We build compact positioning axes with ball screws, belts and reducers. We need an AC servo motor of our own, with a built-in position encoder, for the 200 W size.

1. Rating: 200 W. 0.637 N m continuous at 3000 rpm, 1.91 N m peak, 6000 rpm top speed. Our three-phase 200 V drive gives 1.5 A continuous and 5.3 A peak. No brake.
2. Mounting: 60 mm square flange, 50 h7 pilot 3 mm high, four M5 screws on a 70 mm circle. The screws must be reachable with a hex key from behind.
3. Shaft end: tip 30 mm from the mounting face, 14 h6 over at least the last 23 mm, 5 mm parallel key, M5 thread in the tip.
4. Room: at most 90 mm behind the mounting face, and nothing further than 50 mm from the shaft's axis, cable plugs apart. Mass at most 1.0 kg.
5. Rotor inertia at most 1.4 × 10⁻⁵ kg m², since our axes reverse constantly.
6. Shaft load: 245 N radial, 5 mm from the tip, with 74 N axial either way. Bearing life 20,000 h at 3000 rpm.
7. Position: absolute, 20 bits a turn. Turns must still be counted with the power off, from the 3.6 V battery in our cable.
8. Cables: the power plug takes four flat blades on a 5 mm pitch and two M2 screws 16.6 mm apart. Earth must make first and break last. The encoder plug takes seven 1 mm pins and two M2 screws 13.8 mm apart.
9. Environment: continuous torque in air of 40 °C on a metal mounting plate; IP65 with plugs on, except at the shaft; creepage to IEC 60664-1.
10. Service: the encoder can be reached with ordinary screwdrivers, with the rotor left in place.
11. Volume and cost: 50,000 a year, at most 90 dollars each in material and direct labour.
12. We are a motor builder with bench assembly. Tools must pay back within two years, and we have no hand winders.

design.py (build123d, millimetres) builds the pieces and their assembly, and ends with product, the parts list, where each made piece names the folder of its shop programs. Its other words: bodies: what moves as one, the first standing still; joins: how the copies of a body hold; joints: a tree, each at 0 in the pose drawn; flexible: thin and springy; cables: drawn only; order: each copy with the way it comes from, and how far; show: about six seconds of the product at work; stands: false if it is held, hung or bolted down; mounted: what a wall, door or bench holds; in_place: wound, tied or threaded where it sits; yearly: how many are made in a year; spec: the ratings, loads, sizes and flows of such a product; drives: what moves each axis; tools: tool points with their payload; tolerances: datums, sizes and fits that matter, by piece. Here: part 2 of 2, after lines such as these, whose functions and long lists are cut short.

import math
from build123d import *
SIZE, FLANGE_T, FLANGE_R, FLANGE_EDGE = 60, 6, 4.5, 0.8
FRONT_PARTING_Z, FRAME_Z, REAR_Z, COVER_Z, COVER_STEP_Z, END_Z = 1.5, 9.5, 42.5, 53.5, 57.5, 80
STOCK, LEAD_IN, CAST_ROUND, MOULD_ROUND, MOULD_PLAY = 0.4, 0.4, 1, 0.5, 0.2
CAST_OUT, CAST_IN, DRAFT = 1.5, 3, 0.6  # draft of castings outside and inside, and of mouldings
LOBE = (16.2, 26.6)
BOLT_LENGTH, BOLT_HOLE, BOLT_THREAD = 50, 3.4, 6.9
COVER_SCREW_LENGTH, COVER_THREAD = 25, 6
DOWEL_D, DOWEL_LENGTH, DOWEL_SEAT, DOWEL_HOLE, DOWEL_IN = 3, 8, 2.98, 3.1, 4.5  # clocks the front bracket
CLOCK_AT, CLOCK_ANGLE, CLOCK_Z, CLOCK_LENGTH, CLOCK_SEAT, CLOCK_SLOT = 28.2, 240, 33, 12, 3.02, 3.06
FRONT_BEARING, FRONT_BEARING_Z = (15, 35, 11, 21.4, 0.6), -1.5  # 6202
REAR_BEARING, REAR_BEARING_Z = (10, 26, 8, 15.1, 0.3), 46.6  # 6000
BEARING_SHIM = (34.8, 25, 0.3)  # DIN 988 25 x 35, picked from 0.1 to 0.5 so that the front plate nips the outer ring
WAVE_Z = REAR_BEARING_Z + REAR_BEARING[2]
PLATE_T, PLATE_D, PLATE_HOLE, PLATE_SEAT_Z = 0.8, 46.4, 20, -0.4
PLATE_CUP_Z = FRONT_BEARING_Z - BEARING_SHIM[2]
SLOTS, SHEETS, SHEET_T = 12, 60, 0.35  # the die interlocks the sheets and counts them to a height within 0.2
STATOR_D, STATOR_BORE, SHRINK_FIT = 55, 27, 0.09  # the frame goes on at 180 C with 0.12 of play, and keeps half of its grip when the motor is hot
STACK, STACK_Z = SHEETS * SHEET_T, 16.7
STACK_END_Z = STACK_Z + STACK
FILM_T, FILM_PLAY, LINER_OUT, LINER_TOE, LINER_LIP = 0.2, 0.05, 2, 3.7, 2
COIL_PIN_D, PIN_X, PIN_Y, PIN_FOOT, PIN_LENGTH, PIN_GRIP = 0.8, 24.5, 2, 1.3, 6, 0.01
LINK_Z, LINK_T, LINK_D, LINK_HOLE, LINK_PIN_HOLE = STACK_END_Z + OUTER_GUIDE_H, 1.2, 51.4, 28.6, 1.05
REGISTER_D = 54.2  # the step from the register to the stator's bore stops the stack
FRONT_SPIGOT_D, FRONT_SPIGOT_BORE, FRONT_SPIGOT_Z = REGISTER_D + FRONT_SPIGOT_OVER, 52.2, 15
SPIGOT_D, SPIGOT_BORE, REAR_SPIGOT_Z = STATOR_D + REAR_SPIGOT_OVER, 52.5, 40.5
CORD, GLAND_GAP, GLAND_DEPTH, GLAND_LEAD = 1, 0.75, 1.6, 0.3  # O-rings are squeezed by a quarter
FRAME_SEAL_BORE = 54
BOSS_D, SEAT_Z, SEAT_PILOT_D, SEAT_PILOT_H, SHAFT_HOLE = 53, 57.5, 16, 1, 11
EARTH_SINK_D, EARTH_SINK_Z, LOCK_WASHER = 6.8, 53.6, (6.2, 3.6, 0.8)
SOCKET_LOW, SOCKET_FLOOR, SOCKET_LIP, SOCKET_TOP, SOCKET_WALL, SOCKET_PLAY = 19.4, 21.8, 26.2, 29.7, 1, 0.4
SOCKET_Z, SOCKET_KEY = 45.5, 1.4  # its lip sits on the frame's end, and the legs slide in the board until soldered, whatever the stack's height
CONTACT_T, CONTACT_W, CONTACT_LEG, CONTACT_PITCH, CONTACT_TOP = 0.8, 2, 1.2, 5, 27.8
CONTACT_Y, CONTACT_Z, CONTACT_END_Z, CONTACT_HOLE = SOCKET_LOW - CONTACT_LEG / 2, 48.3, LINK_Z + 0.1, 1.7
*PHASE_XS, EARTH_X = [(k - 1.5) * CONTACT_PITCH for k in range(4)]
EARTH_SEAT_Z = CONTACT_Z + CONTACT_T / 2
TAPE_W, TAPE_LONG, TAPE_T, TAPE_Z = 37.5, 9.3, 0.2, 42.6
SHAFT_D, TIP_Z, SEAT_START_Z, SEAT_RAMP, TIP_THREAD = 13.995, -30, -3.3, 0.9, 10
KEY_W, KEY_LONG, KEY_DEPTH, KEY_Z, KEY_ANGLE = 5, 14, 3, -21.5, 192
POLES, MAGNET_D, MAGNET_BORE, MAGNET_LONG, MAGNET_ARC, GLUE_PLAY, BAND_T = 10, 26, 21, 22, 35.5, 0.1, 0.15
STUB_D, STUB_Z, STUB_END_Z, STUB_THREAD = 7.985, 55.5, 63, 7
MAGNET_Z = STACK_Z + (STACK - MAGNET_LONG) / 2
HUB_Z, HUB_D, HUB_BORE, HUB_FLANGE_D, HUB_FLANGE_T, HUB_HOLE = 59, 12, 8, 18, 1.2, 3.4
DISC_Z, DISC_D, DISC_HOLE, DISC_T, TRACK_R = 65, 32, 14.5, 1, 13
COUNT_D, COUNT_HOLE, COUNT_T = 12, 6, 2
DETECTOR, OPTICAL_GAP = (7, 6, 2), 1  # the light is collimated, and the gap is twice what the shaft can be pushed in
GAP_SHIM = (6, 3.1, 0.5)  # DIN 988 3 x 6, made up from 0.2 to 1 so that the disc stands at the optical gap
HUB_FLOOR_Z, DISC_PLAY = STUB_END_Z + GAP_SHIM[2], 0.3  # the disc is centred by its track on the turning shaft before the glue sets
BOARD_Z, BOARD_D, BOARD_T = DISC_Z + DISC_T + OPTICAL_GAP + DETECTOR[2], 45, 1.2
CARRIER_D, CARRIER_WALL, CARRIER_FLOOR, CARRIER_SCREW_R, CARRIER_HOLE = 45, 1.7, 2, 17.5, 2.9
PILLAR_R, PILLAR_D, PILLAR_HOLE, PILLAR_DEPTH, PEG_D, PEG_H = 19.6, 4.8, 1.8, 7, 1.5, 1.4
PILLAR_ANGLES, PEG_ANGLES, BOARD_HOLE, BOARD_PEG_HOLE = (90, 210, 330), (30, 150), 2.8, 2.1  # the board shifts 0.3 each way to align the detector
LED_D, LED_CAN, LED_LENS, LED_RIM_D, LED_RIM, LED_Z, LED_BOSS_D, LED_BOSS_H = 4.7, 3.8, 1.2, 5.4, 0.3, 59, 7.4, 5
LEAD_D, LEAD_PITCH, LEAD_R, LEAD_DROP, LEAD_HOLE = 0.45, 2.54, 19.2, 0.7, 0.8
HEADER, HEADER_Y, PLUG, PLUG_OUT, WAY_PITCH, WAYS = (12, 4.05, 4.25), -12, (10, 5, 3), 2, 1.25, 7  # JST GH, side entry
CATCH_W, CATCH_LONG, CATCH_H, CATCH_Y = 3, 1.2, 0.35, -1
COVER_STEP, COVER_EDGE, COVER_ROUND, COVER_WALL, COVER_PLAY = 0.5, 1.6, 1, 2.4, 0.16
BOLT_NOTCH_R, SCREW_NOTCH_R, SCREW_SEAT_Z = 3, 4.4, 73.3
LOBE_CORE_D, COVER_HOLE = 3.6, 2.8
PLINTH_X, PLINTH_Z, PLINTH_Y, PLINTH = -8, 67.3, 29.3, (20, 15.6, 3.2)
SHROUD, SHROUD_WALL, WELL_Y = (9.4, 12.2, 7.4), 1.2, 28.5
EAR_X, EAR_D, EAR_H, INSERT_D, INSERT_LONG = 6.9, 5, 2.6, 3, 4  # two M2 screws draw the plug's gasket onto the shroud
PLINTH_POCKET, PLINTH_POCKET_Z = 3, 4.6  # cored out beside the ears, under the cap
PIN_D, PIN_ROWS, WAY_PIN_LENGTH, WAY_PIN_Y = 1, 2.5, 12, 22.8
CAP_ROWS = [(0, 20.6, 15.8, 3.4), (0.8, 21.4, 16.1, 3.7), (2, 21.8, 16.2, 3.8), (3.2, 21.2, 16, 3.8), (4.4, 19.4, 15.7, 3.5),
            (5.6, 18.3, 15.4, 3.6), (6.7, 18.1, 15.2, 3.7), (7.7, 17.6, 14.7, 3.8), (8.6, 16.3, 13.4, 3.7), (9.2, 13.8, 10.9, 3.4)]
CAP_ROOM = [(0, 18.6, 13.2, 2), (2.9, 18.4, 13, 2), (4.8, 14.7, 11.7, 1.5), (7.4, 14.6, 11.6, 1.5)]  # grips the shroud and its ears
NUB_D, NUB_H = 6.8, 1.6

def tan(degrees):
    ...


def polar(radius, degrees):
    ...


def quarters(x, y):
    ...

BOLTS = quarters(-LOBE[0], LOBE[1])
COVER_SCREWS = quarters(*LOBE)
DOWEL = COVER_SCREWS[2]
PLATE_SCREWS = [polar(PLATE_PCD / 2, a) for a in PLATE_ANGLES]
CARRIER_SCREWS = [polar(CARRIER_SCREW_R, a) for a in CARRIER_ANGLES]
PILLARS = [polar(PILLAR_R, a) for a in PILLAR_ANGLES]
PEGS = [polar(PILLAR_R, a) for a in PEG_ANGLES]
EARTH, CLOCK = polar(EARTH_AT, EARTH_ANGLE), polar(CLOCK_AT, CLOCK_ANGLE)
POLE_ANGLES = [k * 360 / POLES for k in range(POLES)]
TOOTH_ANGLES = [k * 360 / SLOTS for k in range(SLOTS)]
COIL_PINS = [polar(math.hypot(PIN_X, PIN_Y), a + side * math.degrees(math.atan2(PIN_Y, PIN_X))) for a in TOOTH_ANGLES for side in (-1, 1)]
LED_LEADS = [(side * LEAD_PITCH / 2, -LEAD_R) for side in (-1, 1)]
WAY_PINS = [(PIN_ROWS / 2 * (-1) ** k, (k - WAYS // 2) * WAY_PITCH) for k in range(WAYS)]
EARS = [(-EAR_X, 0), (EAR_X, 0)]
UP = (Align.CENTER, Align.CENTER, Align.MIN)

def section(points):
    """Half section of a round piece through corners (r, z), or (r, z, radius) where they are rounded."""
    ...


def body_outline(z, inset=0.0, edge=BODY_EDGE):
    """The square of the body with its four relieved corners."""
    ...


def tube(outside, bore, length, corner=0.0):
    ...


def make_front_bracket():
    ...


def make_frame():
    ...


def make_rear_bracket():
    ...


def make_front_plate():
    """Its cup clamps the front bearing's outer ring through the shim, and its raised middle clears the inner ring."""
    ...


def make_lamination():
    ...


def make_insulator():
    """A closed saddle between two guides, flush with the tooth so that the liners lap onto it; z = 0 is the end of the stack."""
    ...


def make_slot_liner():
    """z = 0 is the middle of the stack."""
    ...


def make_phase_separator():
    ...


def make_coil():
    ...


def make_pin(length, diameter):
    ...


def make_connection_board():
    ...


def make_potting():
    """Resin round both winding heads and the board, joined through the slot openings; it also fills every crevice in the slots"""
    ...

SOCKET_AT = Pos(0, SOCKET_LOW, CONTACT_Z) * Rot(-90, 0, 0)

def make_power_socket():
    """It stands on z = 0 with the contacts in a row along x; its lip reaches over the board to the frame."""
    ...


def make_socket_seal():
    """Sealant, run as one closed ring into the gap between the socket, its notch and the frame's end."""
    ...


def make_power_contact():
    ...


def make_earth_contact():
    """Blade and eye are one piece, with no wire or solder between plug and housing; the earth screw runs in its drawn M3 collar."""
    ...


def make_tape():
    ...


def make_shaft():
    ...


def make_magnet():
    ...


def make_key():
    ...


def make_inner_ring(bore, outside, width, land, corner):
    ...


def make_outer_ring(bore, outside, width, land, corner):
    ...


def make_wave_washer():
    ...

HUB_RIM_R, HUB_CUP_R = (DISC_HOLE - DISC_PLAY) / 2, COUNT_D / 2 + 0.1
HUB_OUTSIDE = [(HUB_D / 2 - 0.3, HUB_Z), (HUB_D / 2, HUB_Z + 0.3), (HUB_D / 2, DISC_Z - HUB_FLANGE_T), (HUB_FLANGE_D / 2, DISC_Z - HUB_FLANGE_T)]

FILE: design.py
HUB_PILOT = [(HUB_RIM_R - 0.3, DISC_Z + DISC_T), (HUB_RIM_R, DISC_Z + DISC_T - 0.3), (HUB_RIM_R, DISC_Z), (HUB_FLANGE_D / 2, DISC_Z)]
HUB_SOCKET = [(HUB_BORE / 2 + 0.3, HUB_Z), (HUB_BORE / 2, HUB_Z + 0.3), (HUB_BORE / 2, HUB_FLOOR_Z), (HUB_HOLE / 2, HUB_FLOOR_Z)]
HUB_CUP = [(HUB_CUP_R, DISC_Z + DISC_T), (HUB_CUP_R, DISC_Z), (HUB_HOLE / 2, DISC_Z)]


def make_encoder_hub():
    with BuildPart() as hub:
        revolve(section([*HUB_OUTSIDE, *HUB_PILOT[::-1], *HUB_CUP, *HUB_SOCKET[::-1]]), Axis.Z)
    return hub.part


def make_carrier():
    """Holds the LED before the disc and the board behind it, and keeps stray light out; z = 0 lies on the rear bracket."""
    high, wall_r = BOARD_Z - SEAT_Z, CARRIER_D / 2 - CARRIER_WALL
    with BuildPart() as carrier:
        with BuildSketch():
            Circle(CARRIER_D / 2)
        extrude(amount=high, taper=DRAFT)
        with BuildSketch(Plane.XY.offset(high)):
            Circle(wall_r)
        extrude(amount=CARRIER_FLOOR - high, taper=DRAFT, mode=Mode.SUBTRACT)
        fillet(carrier.edges().group_by(Axis.Z)[1].filter_by(GeomType.CIRCLE), MOULD_ROUND)
        with BuildSketch(Plane.XY.offset(CARRIER_FLOOR)):
            with Locations(*PILLARS):
                Circle(PILLAR_D / 2)
            with Locations(*PEGS):  # a post under each peg
                Circle(PILLAR_D / 2 - 0.4)
        extrude(amount=high - CARRIER_FLOOR, taper=DRAFT)
        with Locations(*[(x, y, high) for x, y in PEGS]):
            Cone(PEG_D / 2, PEG_D / 2 - 0.05, PEG_H, align=UP)
        with BuildSketch(Plane.XY.offset(CARRIER_FLOOR)):
            with Locations((0, -TRACK_R)):
                Circle(LED_BOSS_D / 2)
        extrude(amount=LED_BOSS_H - CARRIER_FLOOR, taper=DRAFT)
        with Locations(*[(x, y, high) for x, y in PILLARS]):
            Hole(PILLAR_HOLE / 2, PILLAR_DEPTH)
        with BuildSketch():
            Circle((SEAT_PILOT_D + MOULD_PLAY) / 2)
            with Locations(*CARRIER_SCREWS):
                Circle(CARRIER_HOLE / 2)
            with Locations((0, -LEAD_R + 0.1)):
                RectangleRounded(LEAD_PITCH + 1.6, 2.2, 0.5)
        extrude(amount=CARRIER_FLOOR, mode=Mode.SUBTRACT)
        with BuildSketch():  # the LED's rim and leads lie in the underside
            with Locations((0, -TRACK_R)):
                Circle(LED_RIM_D / 2 + 0.15)
        extrude(amount=LED_Z + LED_RIM - SEAT_Z, mode=Mode.SUBTRACT)
        with BuildSketch():
            with Locations((0, -(TRACK_R + LEAD_R) / 2)):
                Rectangle(LEAD_PITCH + 1.6, LEAD_R - TRACK_R)
        extrude(amount=LED_Z - SEAT_Z - LEAD_DROP + LEAD_D, mode=Mode.SUBTRACT)
        with Locations((0, -TRACK_R, 0)):
            Cone((LED_D + MOULD_PLAY) / 2 + 0.02, (LED_D + MOULD_PLAY) / 2 - 0.03, LED_BOSS_H, align=UP, mode=Mode.SUBTRACT)
    return carrier.part


def make_led():
    """TO-46 can with a collimating lens; its leads are formed out past the disc and back to the board."""
    with BuildPart() as led:
        Cylinder(LED_RIM_D / 2, LED_RIM, align=UP)
        Cylinder(LED_D / 2, LED_CAN + LED_LENS, align=UP)
        fillet(led.edges().sort_by(Axis.Z)[-1], LED_LENS)
        for x, y in LED_LEADS:
            with BuildLine() as path:
                FilletPolyline((x, 0, 0), (x, 0, -LEAD_DROP), (x, y + TRACK_R, -LEAD_DROP), (x, y + TRACK_R, BOARD_Z + BOARD_T + 0.6 - LED_Z), radius=LEAD_D)
            with BuildSketch():
                with Locations((x, 0)):
                    Circle(LEAD_D / 2)
            sweep(path=path.line)
    return led.part


def make_detector():
    with BuildPart() as detector:
        Box(*DETECTOR, align=UP)
        Box(DETECTOR[0] - 2, DETECTOR[1] - 2, 0.1, align=UP, mode=Mode.SUBTRACT)  # the fixed grating
    return detector.part


def make_encoder_board():
    with BuildPart() as board:
        with BuildSketch():
            Circle(BOARD_D / 2)
            for spots, d in ((PILLARS, BOARD_HOLE), (PEGS, BOARD_PEG_HOLE), (LED_LEADS, LEAD_HOLE)):
                with Locations(*spots):
                    Circle(d / 2, mode=Mode.SUBTRACT)
        extrude(amount=BOARD_T)
    return board.part


def plug_outline(y):
    """The plug's keyed section, square to its way in."""
    with BuildSketch(Plane.XZ.offset(-y)) as sketch:
        with Locations((0, HEADER[2] / 2)):
            Rectangle(PLUG[0], PLUG[2])
        chamfer(sketch.vertices().group_by(Axis.Y)[-1], 0.6)
    return sketch.sketch


def make_header():
    with BuildPart() as header:
        Box(*HEADER, align=UP)
        extrude(plug_outline(-HEADER[1] / 2), amount=PLUG[1] - PLUG_OUT, dir=(0, 1, 0), mode=Mode.SUBTRACT)
        with Locations((0, CATCH_Y + CATCH_LONG / 2, HEADER[2] / 2)):
            Box(CATCH_W + 0.1, CATCH_LONG + 0.1, HEADER[2], align=UP, mode=Mode.SUBTRACT)
    return header.part


def make_plug():
    with BuildPart() as plug:
        extrude(plug_outline(-HEADER[1] / 2 - PLUG_OUT), amount=PLUG[1], dir=(0, 1, 0))
        with BuildSketch(Plane.YZ):
            with Locations((CATCH_Y, (HEADER[2] + PLUG[2]) / 2)):
                Polygon((0, 0), (CATCH_LONG, 0), (0, CATCH_H), align=None)
        extrude(amount=CATCH_W / 2, both=True)
    return plug.part


def corner_notches(z, radius, hand):
    """Four notches round screw heads, open to the flat and to the relief; hand is 1 for cover screws and -1 for tie bolts."""
    reach = SIZE / 10
    with BuildSketch(Plane.XY.offset(z)) as sketch:
        with Locations(*quarters(hand * (LOBE[0] + reach), LOBE[1] + reach)):
            RectangleRounded(2 * (reach + radius), 2 * (reach + radius), radius)
    return sketch.sketch


def cover_room():
    bore_r, gland_r, top_z = (BOSS_D + COVER_PLAY) / 2, BOSS_D / 2 + GLAND_GAP, END_Z - COVER_WALL
    with BuildPart() as room:
        revolve(section([(0, COVER_Z), (gland_r + GLAND_LEAD, COVER_Z), (gland_r, COVER_Z + LEAD_IN), (gland_r, COVER_Z + GLAND_DEPTH), (bore_r + 0.2, COVER_Z + GLAND_DEPTH),
                         (bore_r, COVER_Z + GLAND_DEPTH + 0.3), (bore_r - (top_z - COVER_Z) * tan(DRAFT), top_z), (0, top_z)]), Axis.Z)
        fillet(room.edges().group_by(Axis.Z)[-1], 1)
        extrude(corner_notches(top_z, SCREW_NOTCH_R + 2, 1), amount=SCREW_SEAT_Z - END_Z, taper=1, mode=Mode.SUBTRACT)
    return room.part


PLINTH_PLANE = Plane((PLINTH_X, PLINTH_Y, PLINTH_Z), x_dir=(1, 0, 0), z_dir=(0, 1, 0))


def socket_body():
    """Plinth, shroud and the two ears for the plug's screws."""
    with BuildPart() as socket:
        with BuildSketch(PLINTH_PLANE):
            RectangleRounded(*PLINTH[:2], 1)
        extrude(amount=PLINTH[2], taper=1)
        fillet(socket.edges().group_by(Axis.Y)[-1], MOULD_ROUND)
        with BuildSketch(PLINTH_PLANE.offset(PLINTH[2])):
            RectangleRounded(*SHROUD[:2], 1.5)
        extrude(amount=SHROUD[2], taper=DRAFT)
        with BuildSketch(PLINTH_PLANE.offset(PLINTH[2])):
            SlotCenterToCenter(2 * EAR_X, EAR_D)
        extrude(amount=EAR_H, taper=DRAFT)
    return socket.part


def socket_room():
    """The well for the plug, the holes for pins and inserts, and the plinth's pockets."""
    top, floor = PLINTH[2] + SHROUD[2], PLINTH_PLANE.offset(WELL_Y - PLINTH_Y)
    with BuildPart() as room:
        with BuildSketch(PLINTH_PLANE.offset(top)):
            RectangleRounded(SHROUD[0] - 2 * SHROUD_WALL, SHROUD[1] - 2 * SHROUD_WALL, 0.8)
        extrude(amount=WELL_Y - PLINTH_Y - top, taper=DRAFT)
        with BuildSketch(floor):  # a key that polarises the plug
            with Locations((SHROUD_WALL - SHROUD[0] / 2, 0)):
                Rectangle(2, SOCKET_KEY)
        extrude(amount=PLINTH_Y + top - WELL_Y - 1, taper=DRAFT, mode=Mode.SUBTRACT)
        with BuildSketch(floor):
            with Locations(*WAY_PINS):
                Circle((PIN_D - PIN_GRIP) / 2)
        extrude(amount=WAY_PIN_Y - WELL_Y)
        with BuildSketch(PLINTH_PLANE.offset(PLINTH[2] + EAR_H)):
            with Locations(*EARS):
                Circle(INSERT_D / 2)
        extrude(amount=-INSERT_LONG - 1)
        with BuildSketch(PLINTH_PLANE.offset(PLINTH[2])):
            with GridLocations(2 * EAR_X, 2 * PLINTH_POCKET_Z, 2, 2):
                RectangleRounded(PLINTH_POCKET, PLINTH_POCKET, MOULD_ROUND)
        extrude(amount=-PLINTH[2], taper=DRAFT)
    return room.part


def make_encoder_cover():
    with BuildPart() as cover:
        extrude(body_outline(COVER_STEP_Z, 0, COVER_EDGE), amount=END_Z - COVER_STEP_Z, taper=DRAFT)
        fillet(cover.edges().group_by(Axis.Z)[-1], COVER_ROUND)
        extrude(body_outline(COVER_STEP_Z, COVER_STEP), amount=COVER_Z - COVER_STEP_Z, taper=DRAFT)
        extrude(corner_notches(END_Z, SCREW_NOTCH_R, 1), amount=SCREW_SEAT_Z - END_Z, taper=1, mode=Mode.SUBTRACT)
        extrude(corner_notches(COVER_Z, BOLT_NOTCH_R, -1), amount=COVER_STEP_Z - COVER_Z, taper=DRAFT, mode=Mode.SUBTRACT)
        add(socket_body())
        add([cover_room(), socket_room()], mode=Mode.SUBTRACT)
        for spots, start, end in ((BOLTS, COVER_STEP_Z, END_Z - COVER_WALL), (COVER_SCREWS, COVER_Z, SCREW_SEAT_Z - COVER_WALL)):
            with BuildSketch(Plane.XY.offset(start)):  # the lobes are cored out from the front
                with Locations(*spots):
                    Circle(LOBE_CORE_D / 2)
            extrude(amount=end - start, taper=DRAFT, mode=Mode.SUBTRACT)
        with Locations(*[(x, y, SCREW_SEAT_Z) for x, y in COVER_SCREWS]):
            Hole(COVER_HOLE / 2, COVER_WALL)
    return cover.part


def make_cap():
    top = CAP_ROWS[-1][0]
    with BuildPart() as cap:
        for high, width, depth, corner in CAP_ROWS:
            with BuildSketch(Plane.XY.offset(high)):
                RectangleRounded(width, depth, corner)
        loft()
        with BuildSketch(Plane.XZ):
            with BuildLine():
                Spline((NUB_D * 0.75, top), (NUB_D * 0.4, top + 0.35 * NUB_H), (NUB_D * 0.22, top + 0.82 * NUB_H), (0, top + NUB_H), tangents=((-1, 0.06), (-1, 0)))
                Polyline((0, top + NUB_H), (0, top), (NUB_D * 0.75, top))
            make_face()
        revolve(axis=Axis.Z)
        for high, width, depth, corner in CAP_ROOM:
            with BuildSketch(Plane.XY.offset(high)):
                RectangleRounded(width, depth, corner)
        loft(ruled=True, mode=Mode.SUBTRACT)
    return cap.part


# Standard parts

PAN_HEADS = {2: (4, 1.6), 2.2: (4.2, 1.8), 2.5: (5, 2.1), 3: (5.6, 2.4)}  # ISO 7045


def make_pan_screw(size, length, pointed=False):
    across, high = PAN_HEADS[size]
    tip_r, tip = (0.2, 0.8 * size) if pointed else (0.38 * size, 0.12 * size)
    with BuildPart() as screw:
        revolve(section([(0, -length), (tip_r, -length), (size / 2, tip - length), (size / 2, 0), (across / 2, 0), (across / 2, high), (0, high)]), Axis.Z)
        fillet(screw.edges().filter_by(GeomType.CIRCLE).sort_by(Axis.Z)[-1], 0.55 * high)
        for turn in (0, 90):  # cross recess
            with BuildSketch(Plane.XZ.rotated((0, 0, turn))):
                Polygon((-0.08 * across, 0.25 * high), (0.08 * across, 0.25 * high), (0.28 * across, high), (-0.28 * across, high), align=None)
            extrude(amount=0.06 * across, both=True, mode=Mode.SUBTRACT)
    return screw.part


def make_tie_bolt():
    """ISO 4762 M3."""
    with BuildPart() as bolt:
        revolve(section([(0, -BOLT_LENGTH), (1.15, -BOLT_LENGTH), (1.5, 0.35 - BOLT_LENGTH), (1.5, 0), (2.75, 0), (2.75, 2.7), (2.5, 3), (0, 3)]), Axis.Z)
        with BuildSketch(Plane.XY.offset(3)):
            RegularPolygon(1.25, 6, major_radius=False)
        extrude(amount=-1.65, mode=Mode.SUBTRACT)
    return bolt.part


def make_insert():
    with BuildPart() as insert:
        with BuildSketch():
            Circle(INSERT_D / 2)
            Circle(2 / 2, mode=Mode.SUBTRACT)
        extrude(amount=-INSERT_LONG)
    return insert.part


def make_o_ring(bore):
    with BuildPart() as ring:
        Torus((bore + CORD) / 2, CORD / 2)
    return ring.part


def make_lock_washer():
    """DIN 127 B, pressed flat."""
    with BuildPart() as washer:
        add(tube(*LOCK_WASHER))
        Box(LOCK_WASHER[0], 0.3, LOCK_WASHER[2], align=(Align.MIN, Align.CENTER, Align.MIN), mode=Mode.SUBTRACT)
    return washer.part


MOTOR = Location(Plane((0, 0, SIZE / 2), x_dir=(-1, 0, 0), z_dir=(0, 1, 0)))
ROTOR = MOTOR * Rot(0, 0, KEY_ANGLE)
TEETH = [MOTOR * Rot(0, 0, a) for a in TOOTH_ANGLES]
FORWARD, UPRIGHT = Rot(180, 0, 0), Rot(-90, 0, 0)
PLINTH_AT = MOTOR * Pos(PLINTH_X, PLINTH_Y, PLINTH_Z) * UPRIGHT
TAPE_MIDDLE_Z = TAPE_Z + TAPE_LONG / 2

if __name__ == "__main__":
    lamination, insulator, coil, contact = make_lamination(), make_insulator(), make_coil(), make_power_contact()
    liner, separator, magnet, insert = make_slot_liner(), make_phase_separator(), make_magnet(), make_insert()
    coil_pin, way_pin, tie_bolt = make_pin(PIN_LENGTH, COIL_PIN_D), make_pin(WAY_PIN_LENGTH, PIN_D), make_tie_bolt()
    plate_screw, carrier_screw, cover_screw = make_pan_screw(2, 5), make_pan_screw(2.5, 6), make_pan_screw(2.5, COVER_SCREW_LENGTH)
    board_screw = make_pan_screw(2.2, 6.5, pointed=True)
    assembly = Compound(children=[
        MOTOR * make_frame(),  # Frame-1
        MOTOR * make_front_bracket(),  # Front bracket-1
        MOTOR * make_rear_bracket(),  # Rear bracket-1
        MOTOR * Pos(0, 0, FRAME_Z + GLAND_DEPTH / 2) * make_o_ring(FRAME_SEAL_BORE),  # Frame seal-1
        MOTOR * Pos(*DOWEL, FRAME_Z - DOWEL_IN) * make_pin(DOWEL_LENGTH, DOWEL_D),  # Dowel-1
        MOTOR * Pos(*CLOCK, CLOCK_Z) * make_pin(CLOCK_LENGTH, DOWEL_D),  # Clocking dowel-1
        *[MOTOR * Pos(x, y, COVER_Z) * tie_bolt for x, y in BOLTS],  # Tie bolt
        MOTOR * Pos(0, 0, PLATE_CUP_Z) * tube(*BEARING_SHIM),  # Bearing shim-1
        MOTOR * make_front_plate(),  # Front plate-1
        *[MOTOR * Pos(x, y, PLATE_SEAT_Z - PLATE_T) * FORWARD * Rot(0, 0, 30) * plate_screw for x, y in PLATE_SCREWS],  # Plate screw
        *[tooth * Pos(0, 0, STACK_Z + k * SHEET_T) * lamination for tooth in TEETH for k in range(SHEETS)],  # Lamination
        *[tooth * end * insulator for tooth in TEETH for end in (Pos(0, 0, STACK_Z) * FORWARD, Pos(0, 0, STACK_END_Z))],  # Insulator
        *[tooth * Pos(0, 0, STACK_Z + STACK / 2) * coil for tooth in TEETH],  # Coil
        *[tooth * Pos(0, 0, STACK_Z + STACK / 2) * side * liner for tooth in TEETH for side in (Pos(), FORWARD)],  # Slot liner
        *[tooth * Rot(0, 0, 180 / SLOTS) * Pos(0, FILM_T / 2, STACK_END_Z) * Rot(90, 0, 0) * separator for tooth in TEETH],  # Phase separator
        *[MOTOR * Pos(x, y, STACK_END_Z + PIN_FOOT) * coil_pin for x, y in COIL_PINS],  # Coil pin
        MOTOR * Pos(0, 0, LINK_Z) * make_connection_board(),  # Connection board-1
        MOTOR * make_potting(),  # Potting-1
        MOTOR * SOCKET_AT * make_power_socket(),  # Power socket-1
        MOTOR * make_socket_seal(),  # Socket seal-1
        *[MOTOR * Pos(x + CONTACT_T / 2, SOCKET_LOW, CONTACT_Z) * Rot(0, -90, 0) * contact for x in PHASE_XS],  # Power contact
        MOTOR * Pos(EARTH_X, SOCKET_LOW, EARTH_SEAT_Z - CONTACT_T) * make_earth_contact(),  # Earth contact-1
        MOTOR * Pos(*EARTH, EARTH_SINK_Z) * make_lock_washer(),  # Earth washer-1
        MOTOR * Pos(*EARTH, EARTH_SINK_Z + LOCK_WASHER[2]) * make_pan_screw(3, 8),  # Earth screw-1
        MOTOR * Pos(0, SIZE / 2 - (TAPE_MIDDLE_Z - REAR_Z + STOCK) * tan(CAST_OUT), TAPE_MIDDLE_Z) * Rot(CAST_OUT, 0, 0) * UPRIGHT * make_tape(),  # Tape-1
        ROTOR * make_shaft(),  # Shaft-1
        ROTOR * Pos(SHAFT_D / 2 - KEY_DEPTH, 0, KEY_Z) * Rot(0, 90, 0) * make_key(),  # Key-1
        *[ROTOR * Pos(0, 0, MAGNET_Z) * Rot(0, 0, a) * magnet for a in POLE_ANGLES],  # Magnet
        ROTOR * Pos(0, 0, MAGNET_Z) * tube(MAGNET_D + 2 * BAND_T, MAGNET_D, MAGNET_LONG),  # Magnet band-1
        ROTOR * Pos(0, 0, FRONT_BEARING_Z) * make_inner_ring(*FRONT_BEARING),  # Front bearing inner-1
        MOTOR * Pos(0, 0, FRONT_BEARING_Z) * make_outer_ring(*FRONT_BEARING),  # Front bearing outer-1
        ROTOR * Pos(0, 0, REAR_BEARING_Z) * make_inner_ring(*REAR_BEARING),  # Rear bearing inner-1
        MOTOR * Pos(0, 0, REAR_BEARING_Z) * make_outer_ring(*REAR_BEARING),  # Rear bearing outer-1
        MOTOR * Pos(0, 0, WAVE_Z) * make_wave_washer(),  # Wave washer-1
        ROTOR * Pos(0, 0, STUB_END_Z) * tube(*GAP_SHIM),  # Gap shim-1
        ROTOR * make_encoder_hub(),  # Encoder hub-1
        ROTOR * Pos(0, 0, DISC_Z) * tube(DISC_D, DISC_HOLE, DISC_T, 0.15),  # Code disc-1
        ROTOR * Pos(0, 0, DISC_Z) * tube(COUNT_D, COUNT_HOLE, COUNT_T, 0.2),  # Count magnet-1
        ROTOR * Pos(0, 0, DISC_Z) * make_pan_screw(3, 8),  # Hub screw-1
        MOTOR * Pos(0, 0, SEAT_Z) * make_carrier(),  # Carrier-1
        *[MOTOR * Pos(x, y, SEAT_Z + CARRIER_FLOOR) * carrier_screw for x, y in CARRIER_SCREWS],  # Carrier screw
        MOTOR * Pos(0, -TRACK_R, LED_Z) * make_led(),  # Encoder LED-1
        MOTOR * Pos(0, -TRACK_R, BOARD_Z - DETECTOR[2]) * make_detector(),  # Detector-1
        MOTOR * Pos(0, 0, BOARD_Z) * make_encoder_board(),  # Encoder board-1
        *[MOTOR * Pos(x, y, BOARD_Z + BOARD_T) * board_screw for x, y in PILLARS],  # Board screw
        MOTOR * Pos(0, HEADER_Y, BOARD_Z + BOARD_T) * make_header(),  # Header-1
        MOTOR * Pos(0, HEADER_Y, BOARD_Z + BOARD_T) * make_plug(),  # Plug-1
        MOTOR * Pos(0, 0, COVER_Z + GLAND_DEPTH / 2) * make_o_ring(BOSS_D),  # Cover seal-1
        MOTOR * make_encoder_cover(),  # Encoder cover-1
        *[MOTOR * Pos(x, y, SCREW_SEAT_Z) * cover_screw for x, y in COVER_SCREWS],  # Cover screw
        *[PLINTH_AT * Pos(x, y, PLINTH[2] + EAR_H) * insert for x, y in EARS],  # Plug insert
        *[PLINTH_AT * Pos(x, y, WAY_PIN_Y - PLINTH_Y) * way_pin for x, y in WAY_PINS],  # Encoder pin
        PLINTH_AT * Pos(0, 0, PLINTH[2]) * make_cap(),  # Cap-1
    ])


def at(x, y, z):
    return list((MOTOR * Pos(x, y, z)).position)


def along(x, y, z):
    return [-x, z, y]


def outward(degrees):
    return along(*polar(1, degrees), 0)


def copies(name, count, first=1):
    return [f"{name}-{k}" for k in range(first, first + count)]


def put(what, way, travel=60):
    return {"put": [what] if isinstance(what, str) else what, "from": way, "travel": travel}


def first(name):
    return {"put": [name]}


FRONT, BACK, TOP, BOTTOM = along(0, 0, -1), along(0, 0, 1), along(0, 1, 0), along(0, -1, 0)
STACKS = [copies("Lamination", SHEETS, 1 + k * SHEETS) for k in range(SLOTS)]


def tooth_joins(k):
    stack, coil_name, ends, pins = STACKS[k], f"Coil-{k + 1}", copies("Insulator", 2, 2 * k + 1), copies("Coil pin", 2, 2 * k + 1)
    return [*[[a, b, "press"] for a, b in zip(stack, stack[1:])],  # interlocks
            *[[name, "Potting-1", "glue"] for name in (*ends, coil_name, stack[-1], f"Phase separator-{k + 1}")],
            *[join for pin in pins for join in ([pin, ends[1], "press"], [pin, coil_name, "solder"], [pin, "Connection board-1", "solder"])]]


def tooth_steps(k):
    """The sheets are stacked in the die, one a stroke, and leave it as one finished segment."""
    return {"group": f"tooth {k + 1}", "steps": [
        first(STACKS[k][0]), *[put(sheet, BACK, 2) for sheet in STACKS[k][1:]],
        put(f"Insulator-{2 * k + 1}", FRONT, 8), put(f"Insulator-{2 * k + 2}", BACK, 8), put(copies("Coil pin", 2, 2 * k + 1), BACK, 8),
        put(f"Slot liner-{2 * k + 1}", outward(TOOTH_ANGLES[k] + 90), 8), put(f"Slot liner-{2 * k + 2}", outward(TOOTH_ANGLES[k] - 90), 8),
        {"put": [f"Coil-{k + 1}"], "in_place": "wound"}]}


def encoder_lead(way):
    """Sideways off a pin's tail, back past the board's edge, behind the board and round into the plug; its length lets the cover be laid aside."""
    k = (5, 3, 1, 0, 2, 4, 6)[way]
    side, x, row, tail_y, bend = (-1) ** k, PLINTH_X + WAY_PINS[k][0], PLINTH_Z - WAY_PINS[k][1], WAY_PIN_Y + 0.5, 2.5
    lane_x = x + side * (PIN_D / 2 + bend + 0.9 * (k // 2))
    lane_y = min(tail_y, math.sqrt((BOARD_D / 2 + 2.7) ** 2 - lane_x ** 2))
    mouth_y, plug_z, run_z = HEADER_Y - HEADER[1] / 2 - PLUG_OUT, BOARD_Z + BOARD_T + HEADER[2] / 2, END_Z - COVER_WALL - 0.45
    loop, way_x = (run_z - plug_z) / 2, (way - WAYS // 2) * WAY_PITCH
    return {"d": 0.8, "finish": ["red", "black", "orange", "brown", "blue", "white", "green"][way] + " plastic", "through": [
        ["stator", at(x + side * PIN_D / 2, tail_y, row), along(side, min(0.4 * side, 0), 0)], ["stator", at(lane_x, lane_y, row + bend), BACK],
        ["stator", at(lane_x, lane_y, run_z - bend), BACK], ["stator", at(lane_x, lane_y - bend, run_z), BOTTOM], ["stator", at(way_x, mouth_y - 1, run_z), BOTTOM],
        ["stator", at(way_x, mouth_y - 1 - loop, plug_z + loop), FRONT], ["stator", at(way_x, mouth_y - 1, plug_z), TOP], ["stator", at(way_x, mouth_y, plug_z), TOP]]}


BLACK_PAINT, BLACK_PLASTIC = "#2e3034 paint", "#2e3034 plastic"

product = {
    "name": "AC servo motor, 200 W, 60 mm flange",
    "yearly": 50000,
    "pieces": {
        "Frame": {"folder": "frame", "material": "aluminium 6063-T6", "finish": BLACK_PAINT},
        "Front bracket": {"folder": "front_bracket", "material": "aluminium A380", "finish": "aluminium"},
        "Rear bracket": {"folder": "rear_bracket", "material": "aluminium A380", "finish": BLACK_PAINT},
        "Front plate": {"folder": "front_plate", "material": "steel DC01", "finish": "zinc steel"},
        "Lamination": {"folder": "lamination", "material": "electrical steel M270-35A", "finish": "steel"},
        "Insulator": {"folder": "insulator", "material": "PPS-GF40", "finish": "#d9d2bd plastic"},
        "Slot liner": {"folder": "slot_liner", "material": "PET", "finish": "white plastic"},
        "Phase separator": {"folder": "phase_separator", "material": "PET", "finish": "white plastic"},
        "Connection board": {"folder": "connection_board", "material": "FR4", "finish": "green plastic"},
        "Power socket": {"folder": "power_socket", "material": "PBT-GF30 V0", "finish": "black plastic"},
        "Power contact": {"folder": "power_contact", "material": "brass C260", "finish": "tinned"},
        "Earth contact": {"folder": "earth_contact", "material": "brass C260", "finish": "tinned"},
        "Tape": {"folder": "tape", "material": "PET", "finish": "white plastic"},
        "Shaft": {"folder": "shaft", "material": "steel C45", "finish": "bright steel"},
        "Encoder hub": {"folder": "encoder_hub", "material": "aluminium 6061-T6", "finish": "aluminium"},
        "Carrier": {"folder": "carrier", "material": "PPS-GF40", "finish": "black plastic"},
        "Encoder board": {"folder": "encoder_board", "material": "FR4", "finish": "green plastic"},
        "Encoder cover": {"folder": "encoder_cover", "material": "PBT-GF30 V0", "finish": BLACK_PLASTIC},
        "Cap": {"folder": "cap", "material": "TPE", "finish": "#0c0c0e plastic"},
        "Coil": {"bought": "enamelled copper winding wire 0.4 mm, grade 2, class 180, 90 turns", "material": "copper", "finish": "copper", "grams": 7},
        "Coil pin": {"bought": "knurled terminal pin 0.8 x 6, tinned brass", "material": "brass", "finish": "tinned", "grams": 0.025},
        "Potting": {"bought": "heat-conducting epoxy potting resin, class F", "material": "epoxy resin", "finish": "#55585c plastic", "grams": 22},
        "Socket seal": {"bought": "flexible epoxy sealant, non-sagging, 150 C", "material": "epoxy resin", "finish": "black plastic", "grams": 0.09},
        "Magnet": {"bought": "sintered NdFeB arc magnet R13 x R10.5 x 22, 35.5 degrees, N42SH, 150 C", "material": "neodymium magnet", "finish": "nickel", "grams": 3},
        "Magnet band": {"bought": "glass-fibre banding tape 22 x 0.15, impregnated with epoxy, class F", "material": "glass fibre and epoxy", "finish": "#c9c08f plastic", "grams": 0.5},
        "Key": {"bought": "parallel key DIN6885 A 5 x 5 x 14, steel C45", "material": "steel C45", "finish": "bright steel", "grams": 2.5},
        "Front bearing inner": {"bought": "BEARING 6202"},
        "Front bearing outer": {"bought": "BEARING 6202"},
        "Rear bearing inner": {"bought": "BEARING 6000"},
        "Rear bearing outer": {"bought": "BEARING 6000"},
        "Wave washer": {"bought": "wave spring washer for bearing 6000, 25.6 x 20 x 0.3, 40 N", "material": "spring steel", "finish": "bright steel", "grams": 0.472, "flexible": True},
        "Code disc": {"bought": "chrome-on-glass code disc 32 x 14.5 x 1, 512 lines with two vernier tracks", "material": "glass", "finish": "clear", "grams": 1.6},
        "Count magnet": {"bought": "SmCo ring magnet 12 x 6 x 2, magnetised across, 250 C", "material": "samarium cobalt magnet", "finish": "nickel", "grams": 1.4},
        "Encoder LED": {"bought": "collimated infrared LED, TO-46, 850 nm, 1.5 V 20 mA", "material": "steel", "finish": "brass", "grams": 0.3},
        "Detector": {"bought": "photodiode array chip with grating, three sine and cosine tracks, 3.3 V 10 mA", "material": "epoxy", "finish": "black plastic", "grams": 0.2},
        "Header": {"bought": "JST SM07B-GHS-TB header, 7 ways, 1 A", "material": "PA9T", "finish": "#e8e2cf plastic", "grams": 0.2},
        "Plug": {"bought": "JST GHR-07V-S plug, 7 ways, 1 A", "material": "PBT", "finish": "white plastic", "grams": 0.15},
        "Encoder pin": {"bought": "knurled contact pin 1 x 12, gold-plated brass", "material": "brass", "finish": "brass", "grams": 0.08},
        "Plug insert": {"bought": "INSERT M2x4"},
        "Earth washer": {"bought": "spring lock washer M3, DIN 127 B, 3.1 x 6.2 x 0.8", "material": "spring steel", "finish": "zinc steel", "grams": 0.114},
        "Bearing shim": {"bought": "shim ring 25 x 35 x 0.3, steel, DIN 988", "material": "steel strip, cold rolled", "finish": "steel", "grams": 1.1},
        "Gap shim": {"bought": "shim ring 3 x 6 x 0.5, steel, DIN 988", "material": "steel strip, cold rolled", "finish": "steel", "grams": 0.08},
        "Frame seal": {"bought": "ORING 54x1"},
        "Cover seal": {"bought": "ORING 53x1"},
        "Dowel": {"bought": "ISO2338 3x8"},
        "Clocking dowel": {"bought": "ISO2338 3x12"},
        "Tie bolt": {"bought": "ISO4762 M3x50"},
        "Plate screw": {"bought": "ISO7045 M2x5", "finish": "zinc steel"},
        "Earth screw": {"bought": "ISO7045 M3x8"},
        "Hub screw": {"bought": "ISO7045 M3x8"},
        "Carrier screw": {"bought": "ISO7045 M2.5x6"},
        "Board screw": {"bought": "TAPPING 2.2x6.5"},
        "Cover screw": {"bought": "ISO7045 M2.5x25"},
    },
    "bodies": {
        "stator": ["Frame-1"],
        "rotor": ["Shaft-1", "Key-1", *copies("Magnet", POLES), "Magnet band-1", "Front bearing inner-1", "Rear bearing inner-1", "Gap shim-1", "Encoder hub-1", "Code disc-1", "Count magnet-1", "Hub screw-1"],
    },

    # Cover and carrier screws take only 0.1 N m, so the plastic doesn't creep; the cover seals radially.
    "joins": [
        *[join for k in range(SLOTS) for join in tooth_joins(k)],
        [STACKS[0][SHEETS // 2], "Frame-1", "press"],
        ["Potting-1", "Frame-1", "glue"],
        ["Dowel-1", "Front bracket-1", "press"],
        ["Clocking dowel-1", "Potting-1", "glue"],
        *[join for name in copies("Power contact", 3) for join in ([name, "Power socket-1", "press"], [name, "Connection board-1", "solder"])],
        ["Earth contact-1", "Power socket-1", "press"],
        ["Rear bracket-1", "Frame-1", "glue"],  # a liquid gasket that only seals, while the tie bolts hold
        *[["Socket seal-1", name, "glue"] for name in ("Power socket-1", "Rear bracket-1", "Frame-1")],
        ["Tape-1", "Rear bracket-1", "glue"],
        ["Key-1", "Shaft-1", "press"],
        *[[name, other, "glue"] for name in copies("Magnet", POLES) for other in ("Shaft-1", "Magnet band-1")],
        ["Front bearing inner-1", "Shaft-1", "press"],
        ["Rear bearing inner-1", "Shaft-1", "press"],
        ["Code disc-1", "Encoder hub-1", "glue"],
        ["Count magnet-1", "Encoder hub-1", "glue"],
        ["Encoder LED-1", "Carrier-1", "glue"],
        *[[name, "Encoder board-1", "solder"] for name in ("Encoder LED-1", "Detector-1", "Header-1")],
        ["Plug-1", "Header-1", "snap"],
        *[[name, "Encoder cover-1", "press"] for name in (*copies("Encoder pin", WAYS), *copies("Plug insert", 2), "Cap-1")],
    ],
    "joints": [{"name": "shaft", "type": "hinge", "on": "stator", "moves": "rotor", "at": at(0, 0, 0), "axis": FRONT}],
    "drives": [{"joint": "shaft", "by": ["Coil-1", "Magnet-1"], "rated": 0.637, "peak": 1.91, "speed": 36000, "brake": False}],
    "tools": [{"on": "Shaft-1", "at": at(0, 0, TIP_Z + 5), "payload_kg": 25}],
    # Power: 200 V three-phase from the drive, 1.5 A rated and 5.3 A peak, through contacts 1 to 3 (U, V, W) and the connection board to the 24 coil pins.
    # Earth: there is no earth wire. The fourth contact is screwed straight onto a bare spot face of the rear bracket, with 0.5 N m
    # in the three and a half threads of its collar; the machined joints and the tie bolts bond the rest.
    # Encoder: 5 V, 0.1 A from the drive on ways 1 and 2; 3.6 V, 20 uA from the battery in the cable on 3 and 4; RS-485 data on 5 and 6; shield on 7.
    # The encoder board makes 3.3 V for the LED, the detector and its chips. Two diodes keep it from charging the battery.
    # There is no brake, fan, fuse or stop button: the drive has the fuses and the overload trip, and cuts the torque.
    "cables": [encoder_lead(way) for way in range(WAYS)],
    "order": [
        *[tooth_steps(k) for k in range(SLOTS)],
        # The dovetails hold the ring together, on a mandrel in its bore that sizes it and carries it into the hot frame
        {"group": "stator ring", "steps": [first("@tooth 1"), *[put(f"@tooth {k + 1}", BACK, 36) for k in range(1, SLOTS)], put(copies("Phase separator", SLOTS), BACK, 34)]},
        {"group": "socket", "steps": [first("Power socket-1"), put([*copies("Power contact", 3), "Earth contact-1"], BOTTOM, 12)]},
        {"group": "front end", "steps": [first("Front bracket-1"), put("Dowel-1", BACK, 12), put("Frame seal-1", BACK, 10)]},
        {"group": "rear end", "steps": [first("Rear bracket-1"), put("Wave washer-1", FRONT, 20)]},
        # The magnets go on against the collar before they are magnetised
        {"group": "rotor", "steps": [first("Shaft-1"), *[put(f"Magnet-{k + 1}", outward(KEY_ANGLE + a), 10) for k, a in enumerate(POLE_ANGLES)],
                                     {"put": ["Magnet band-1"], "in_place": "wound"}, put(["Front bearing inner-1", "Front bearing outer-1"], FRONT, 42),
                                     put(["Rear bearing inner-1", "Rear bearing outer-1"], BACK, 20)]},
        {"group": "lamp", "steps": [first("Carrier-1"), put("Encoder LED-1", FRONT, 16)]},
        {"group": "hub", "steps": [first("Encoder hub-1"), put("Count magnet-1", BACK, 5)]},
        {"group": "reader", "steps": [first("Encoder board-1"), put("Detector-1", FRONT, 5), put("Header-1", BACK, 5)]},
        {"group": "cover", "steps": [first("Encoder cover-1"), put(copies("Plug insert", 2), TOP, 12), put(copies("Encoder pin", WAYS), TOP, 20)]},
        first("Frame-1"),
        put("Clocking dowel-1", BACK, 12),
        put("@stator ring", BACK, 36),
        put("Connection board-1", BACK, 10),  # all 24 pins are soldered while they lie open
        put("@socket", BACK, 10),  # a dummy plug, screwed to the frame's two M2 holes, holds it while its three legs are soldered
        {"put": ["Potting-1"], "in_place": "poured"},
        put("@front end", FRONT, 12),
        put("@rear end", BACK, 15),
        put(copies("Tie bolt", 4), BACK),
        put("Earth washer-1", BACK, 15),
        put("Earth screw-1", BACK, 20),
        {"put": ["Socket seal-1"], "in_place": "poured"},
        put("@rotor", FRONT, 70),
        put("Bearing shim-1", FRONT, 35),
        put("Front plate-1", FRONT, 35),
        put(copies("Plate screw", 3), FRONT, 36),
        put("@lamp", BACK, 10),
        put(copies("Carrier screw", 2), BACK, 20),
        put("Gap shim-1", BACK, 15),
        put("@hub", BACK, 15),
        put("Hub screw-1", BACK, 16),
        put("Code disc-1", BACK, 8),  # centred within 0.002 on the turning shaft, so that the hub's play doesn't count
        put("@reader", BACK, 8),  # shifted until the three tracks are in phase, then screwed down; what error is left is measured and stored
        put(copies("Board screw", 3), BACK, 12),
        put("Plug-1", BOTTOM, 20),
        put("Cover seal-1", BACK, 25),
        put("@cover", BACK, 25),
        put(copies("Cover screw", 4), BACK, 35),
        put("Key-1", outward(KEY_ANGLE), 30),
        put("Tape-1", TOP, 15),
        put("Cap-1", TOP, 12),
    ],
    "show": [
        {"move": {"shaft": 90}, "seconds": 0.6}, {"move": {"shaft": 180}, "seconds": 0.6}, {"move": {"shaft": 270}, "seconds": 0.6},
        {"move": {"shaft": 1350}, "seconds": 2, "steady": True}, {"move": {"shaft": 0}, "seconds": 2.2},
    ],
    # The spigots and their bores set the shaft square to the flange
    "tolerances": {
        "Frame": {"features": [{"at": [REGISTER_D / 2, 0, FRONT_SPIGOT_Z - 2], "size": "H7"}, {"at": [STATOR_D / 2, 0, STACK_Z + STACK / 2], "size": "H7"}]},
        "Front bracket": {"features": [{"at": [FRONT_SPIGOT_D / 2, 0, FRONT_SPIGOT_Z - 2], "size": "h7"}]},
        "Rear bracket": {"features": [{"at": [SPIGOT_D / 2, 0, REAR_Z - 1], "size": "h7"}]},
    },
    "stands": False,
    "mounted": ["Front bracket-1"],
    "spec": {
        "size": [SIZE, END_Z - TIP_Z, None], "grams": 900, "volts": 200, "watts": 200, "ip": 65,  # with both plugs on, and not at the shaft
        "mates": [["Front bracket-1", "PCD 70"], ["Shaft-1", "M5"]],
        "loads": [{"on": "Shaft-1", "newtons": 245, "way": BOTTOM, "at": at(0, 0, TIP_Z + 5)}, {"on": "Shaft-1", "newtons": 74, "way": BACK, "at": at(0, 0, TIP_Z)},
                  {"joint": "shaft", "newton_metres": 1.91}],
    },
}
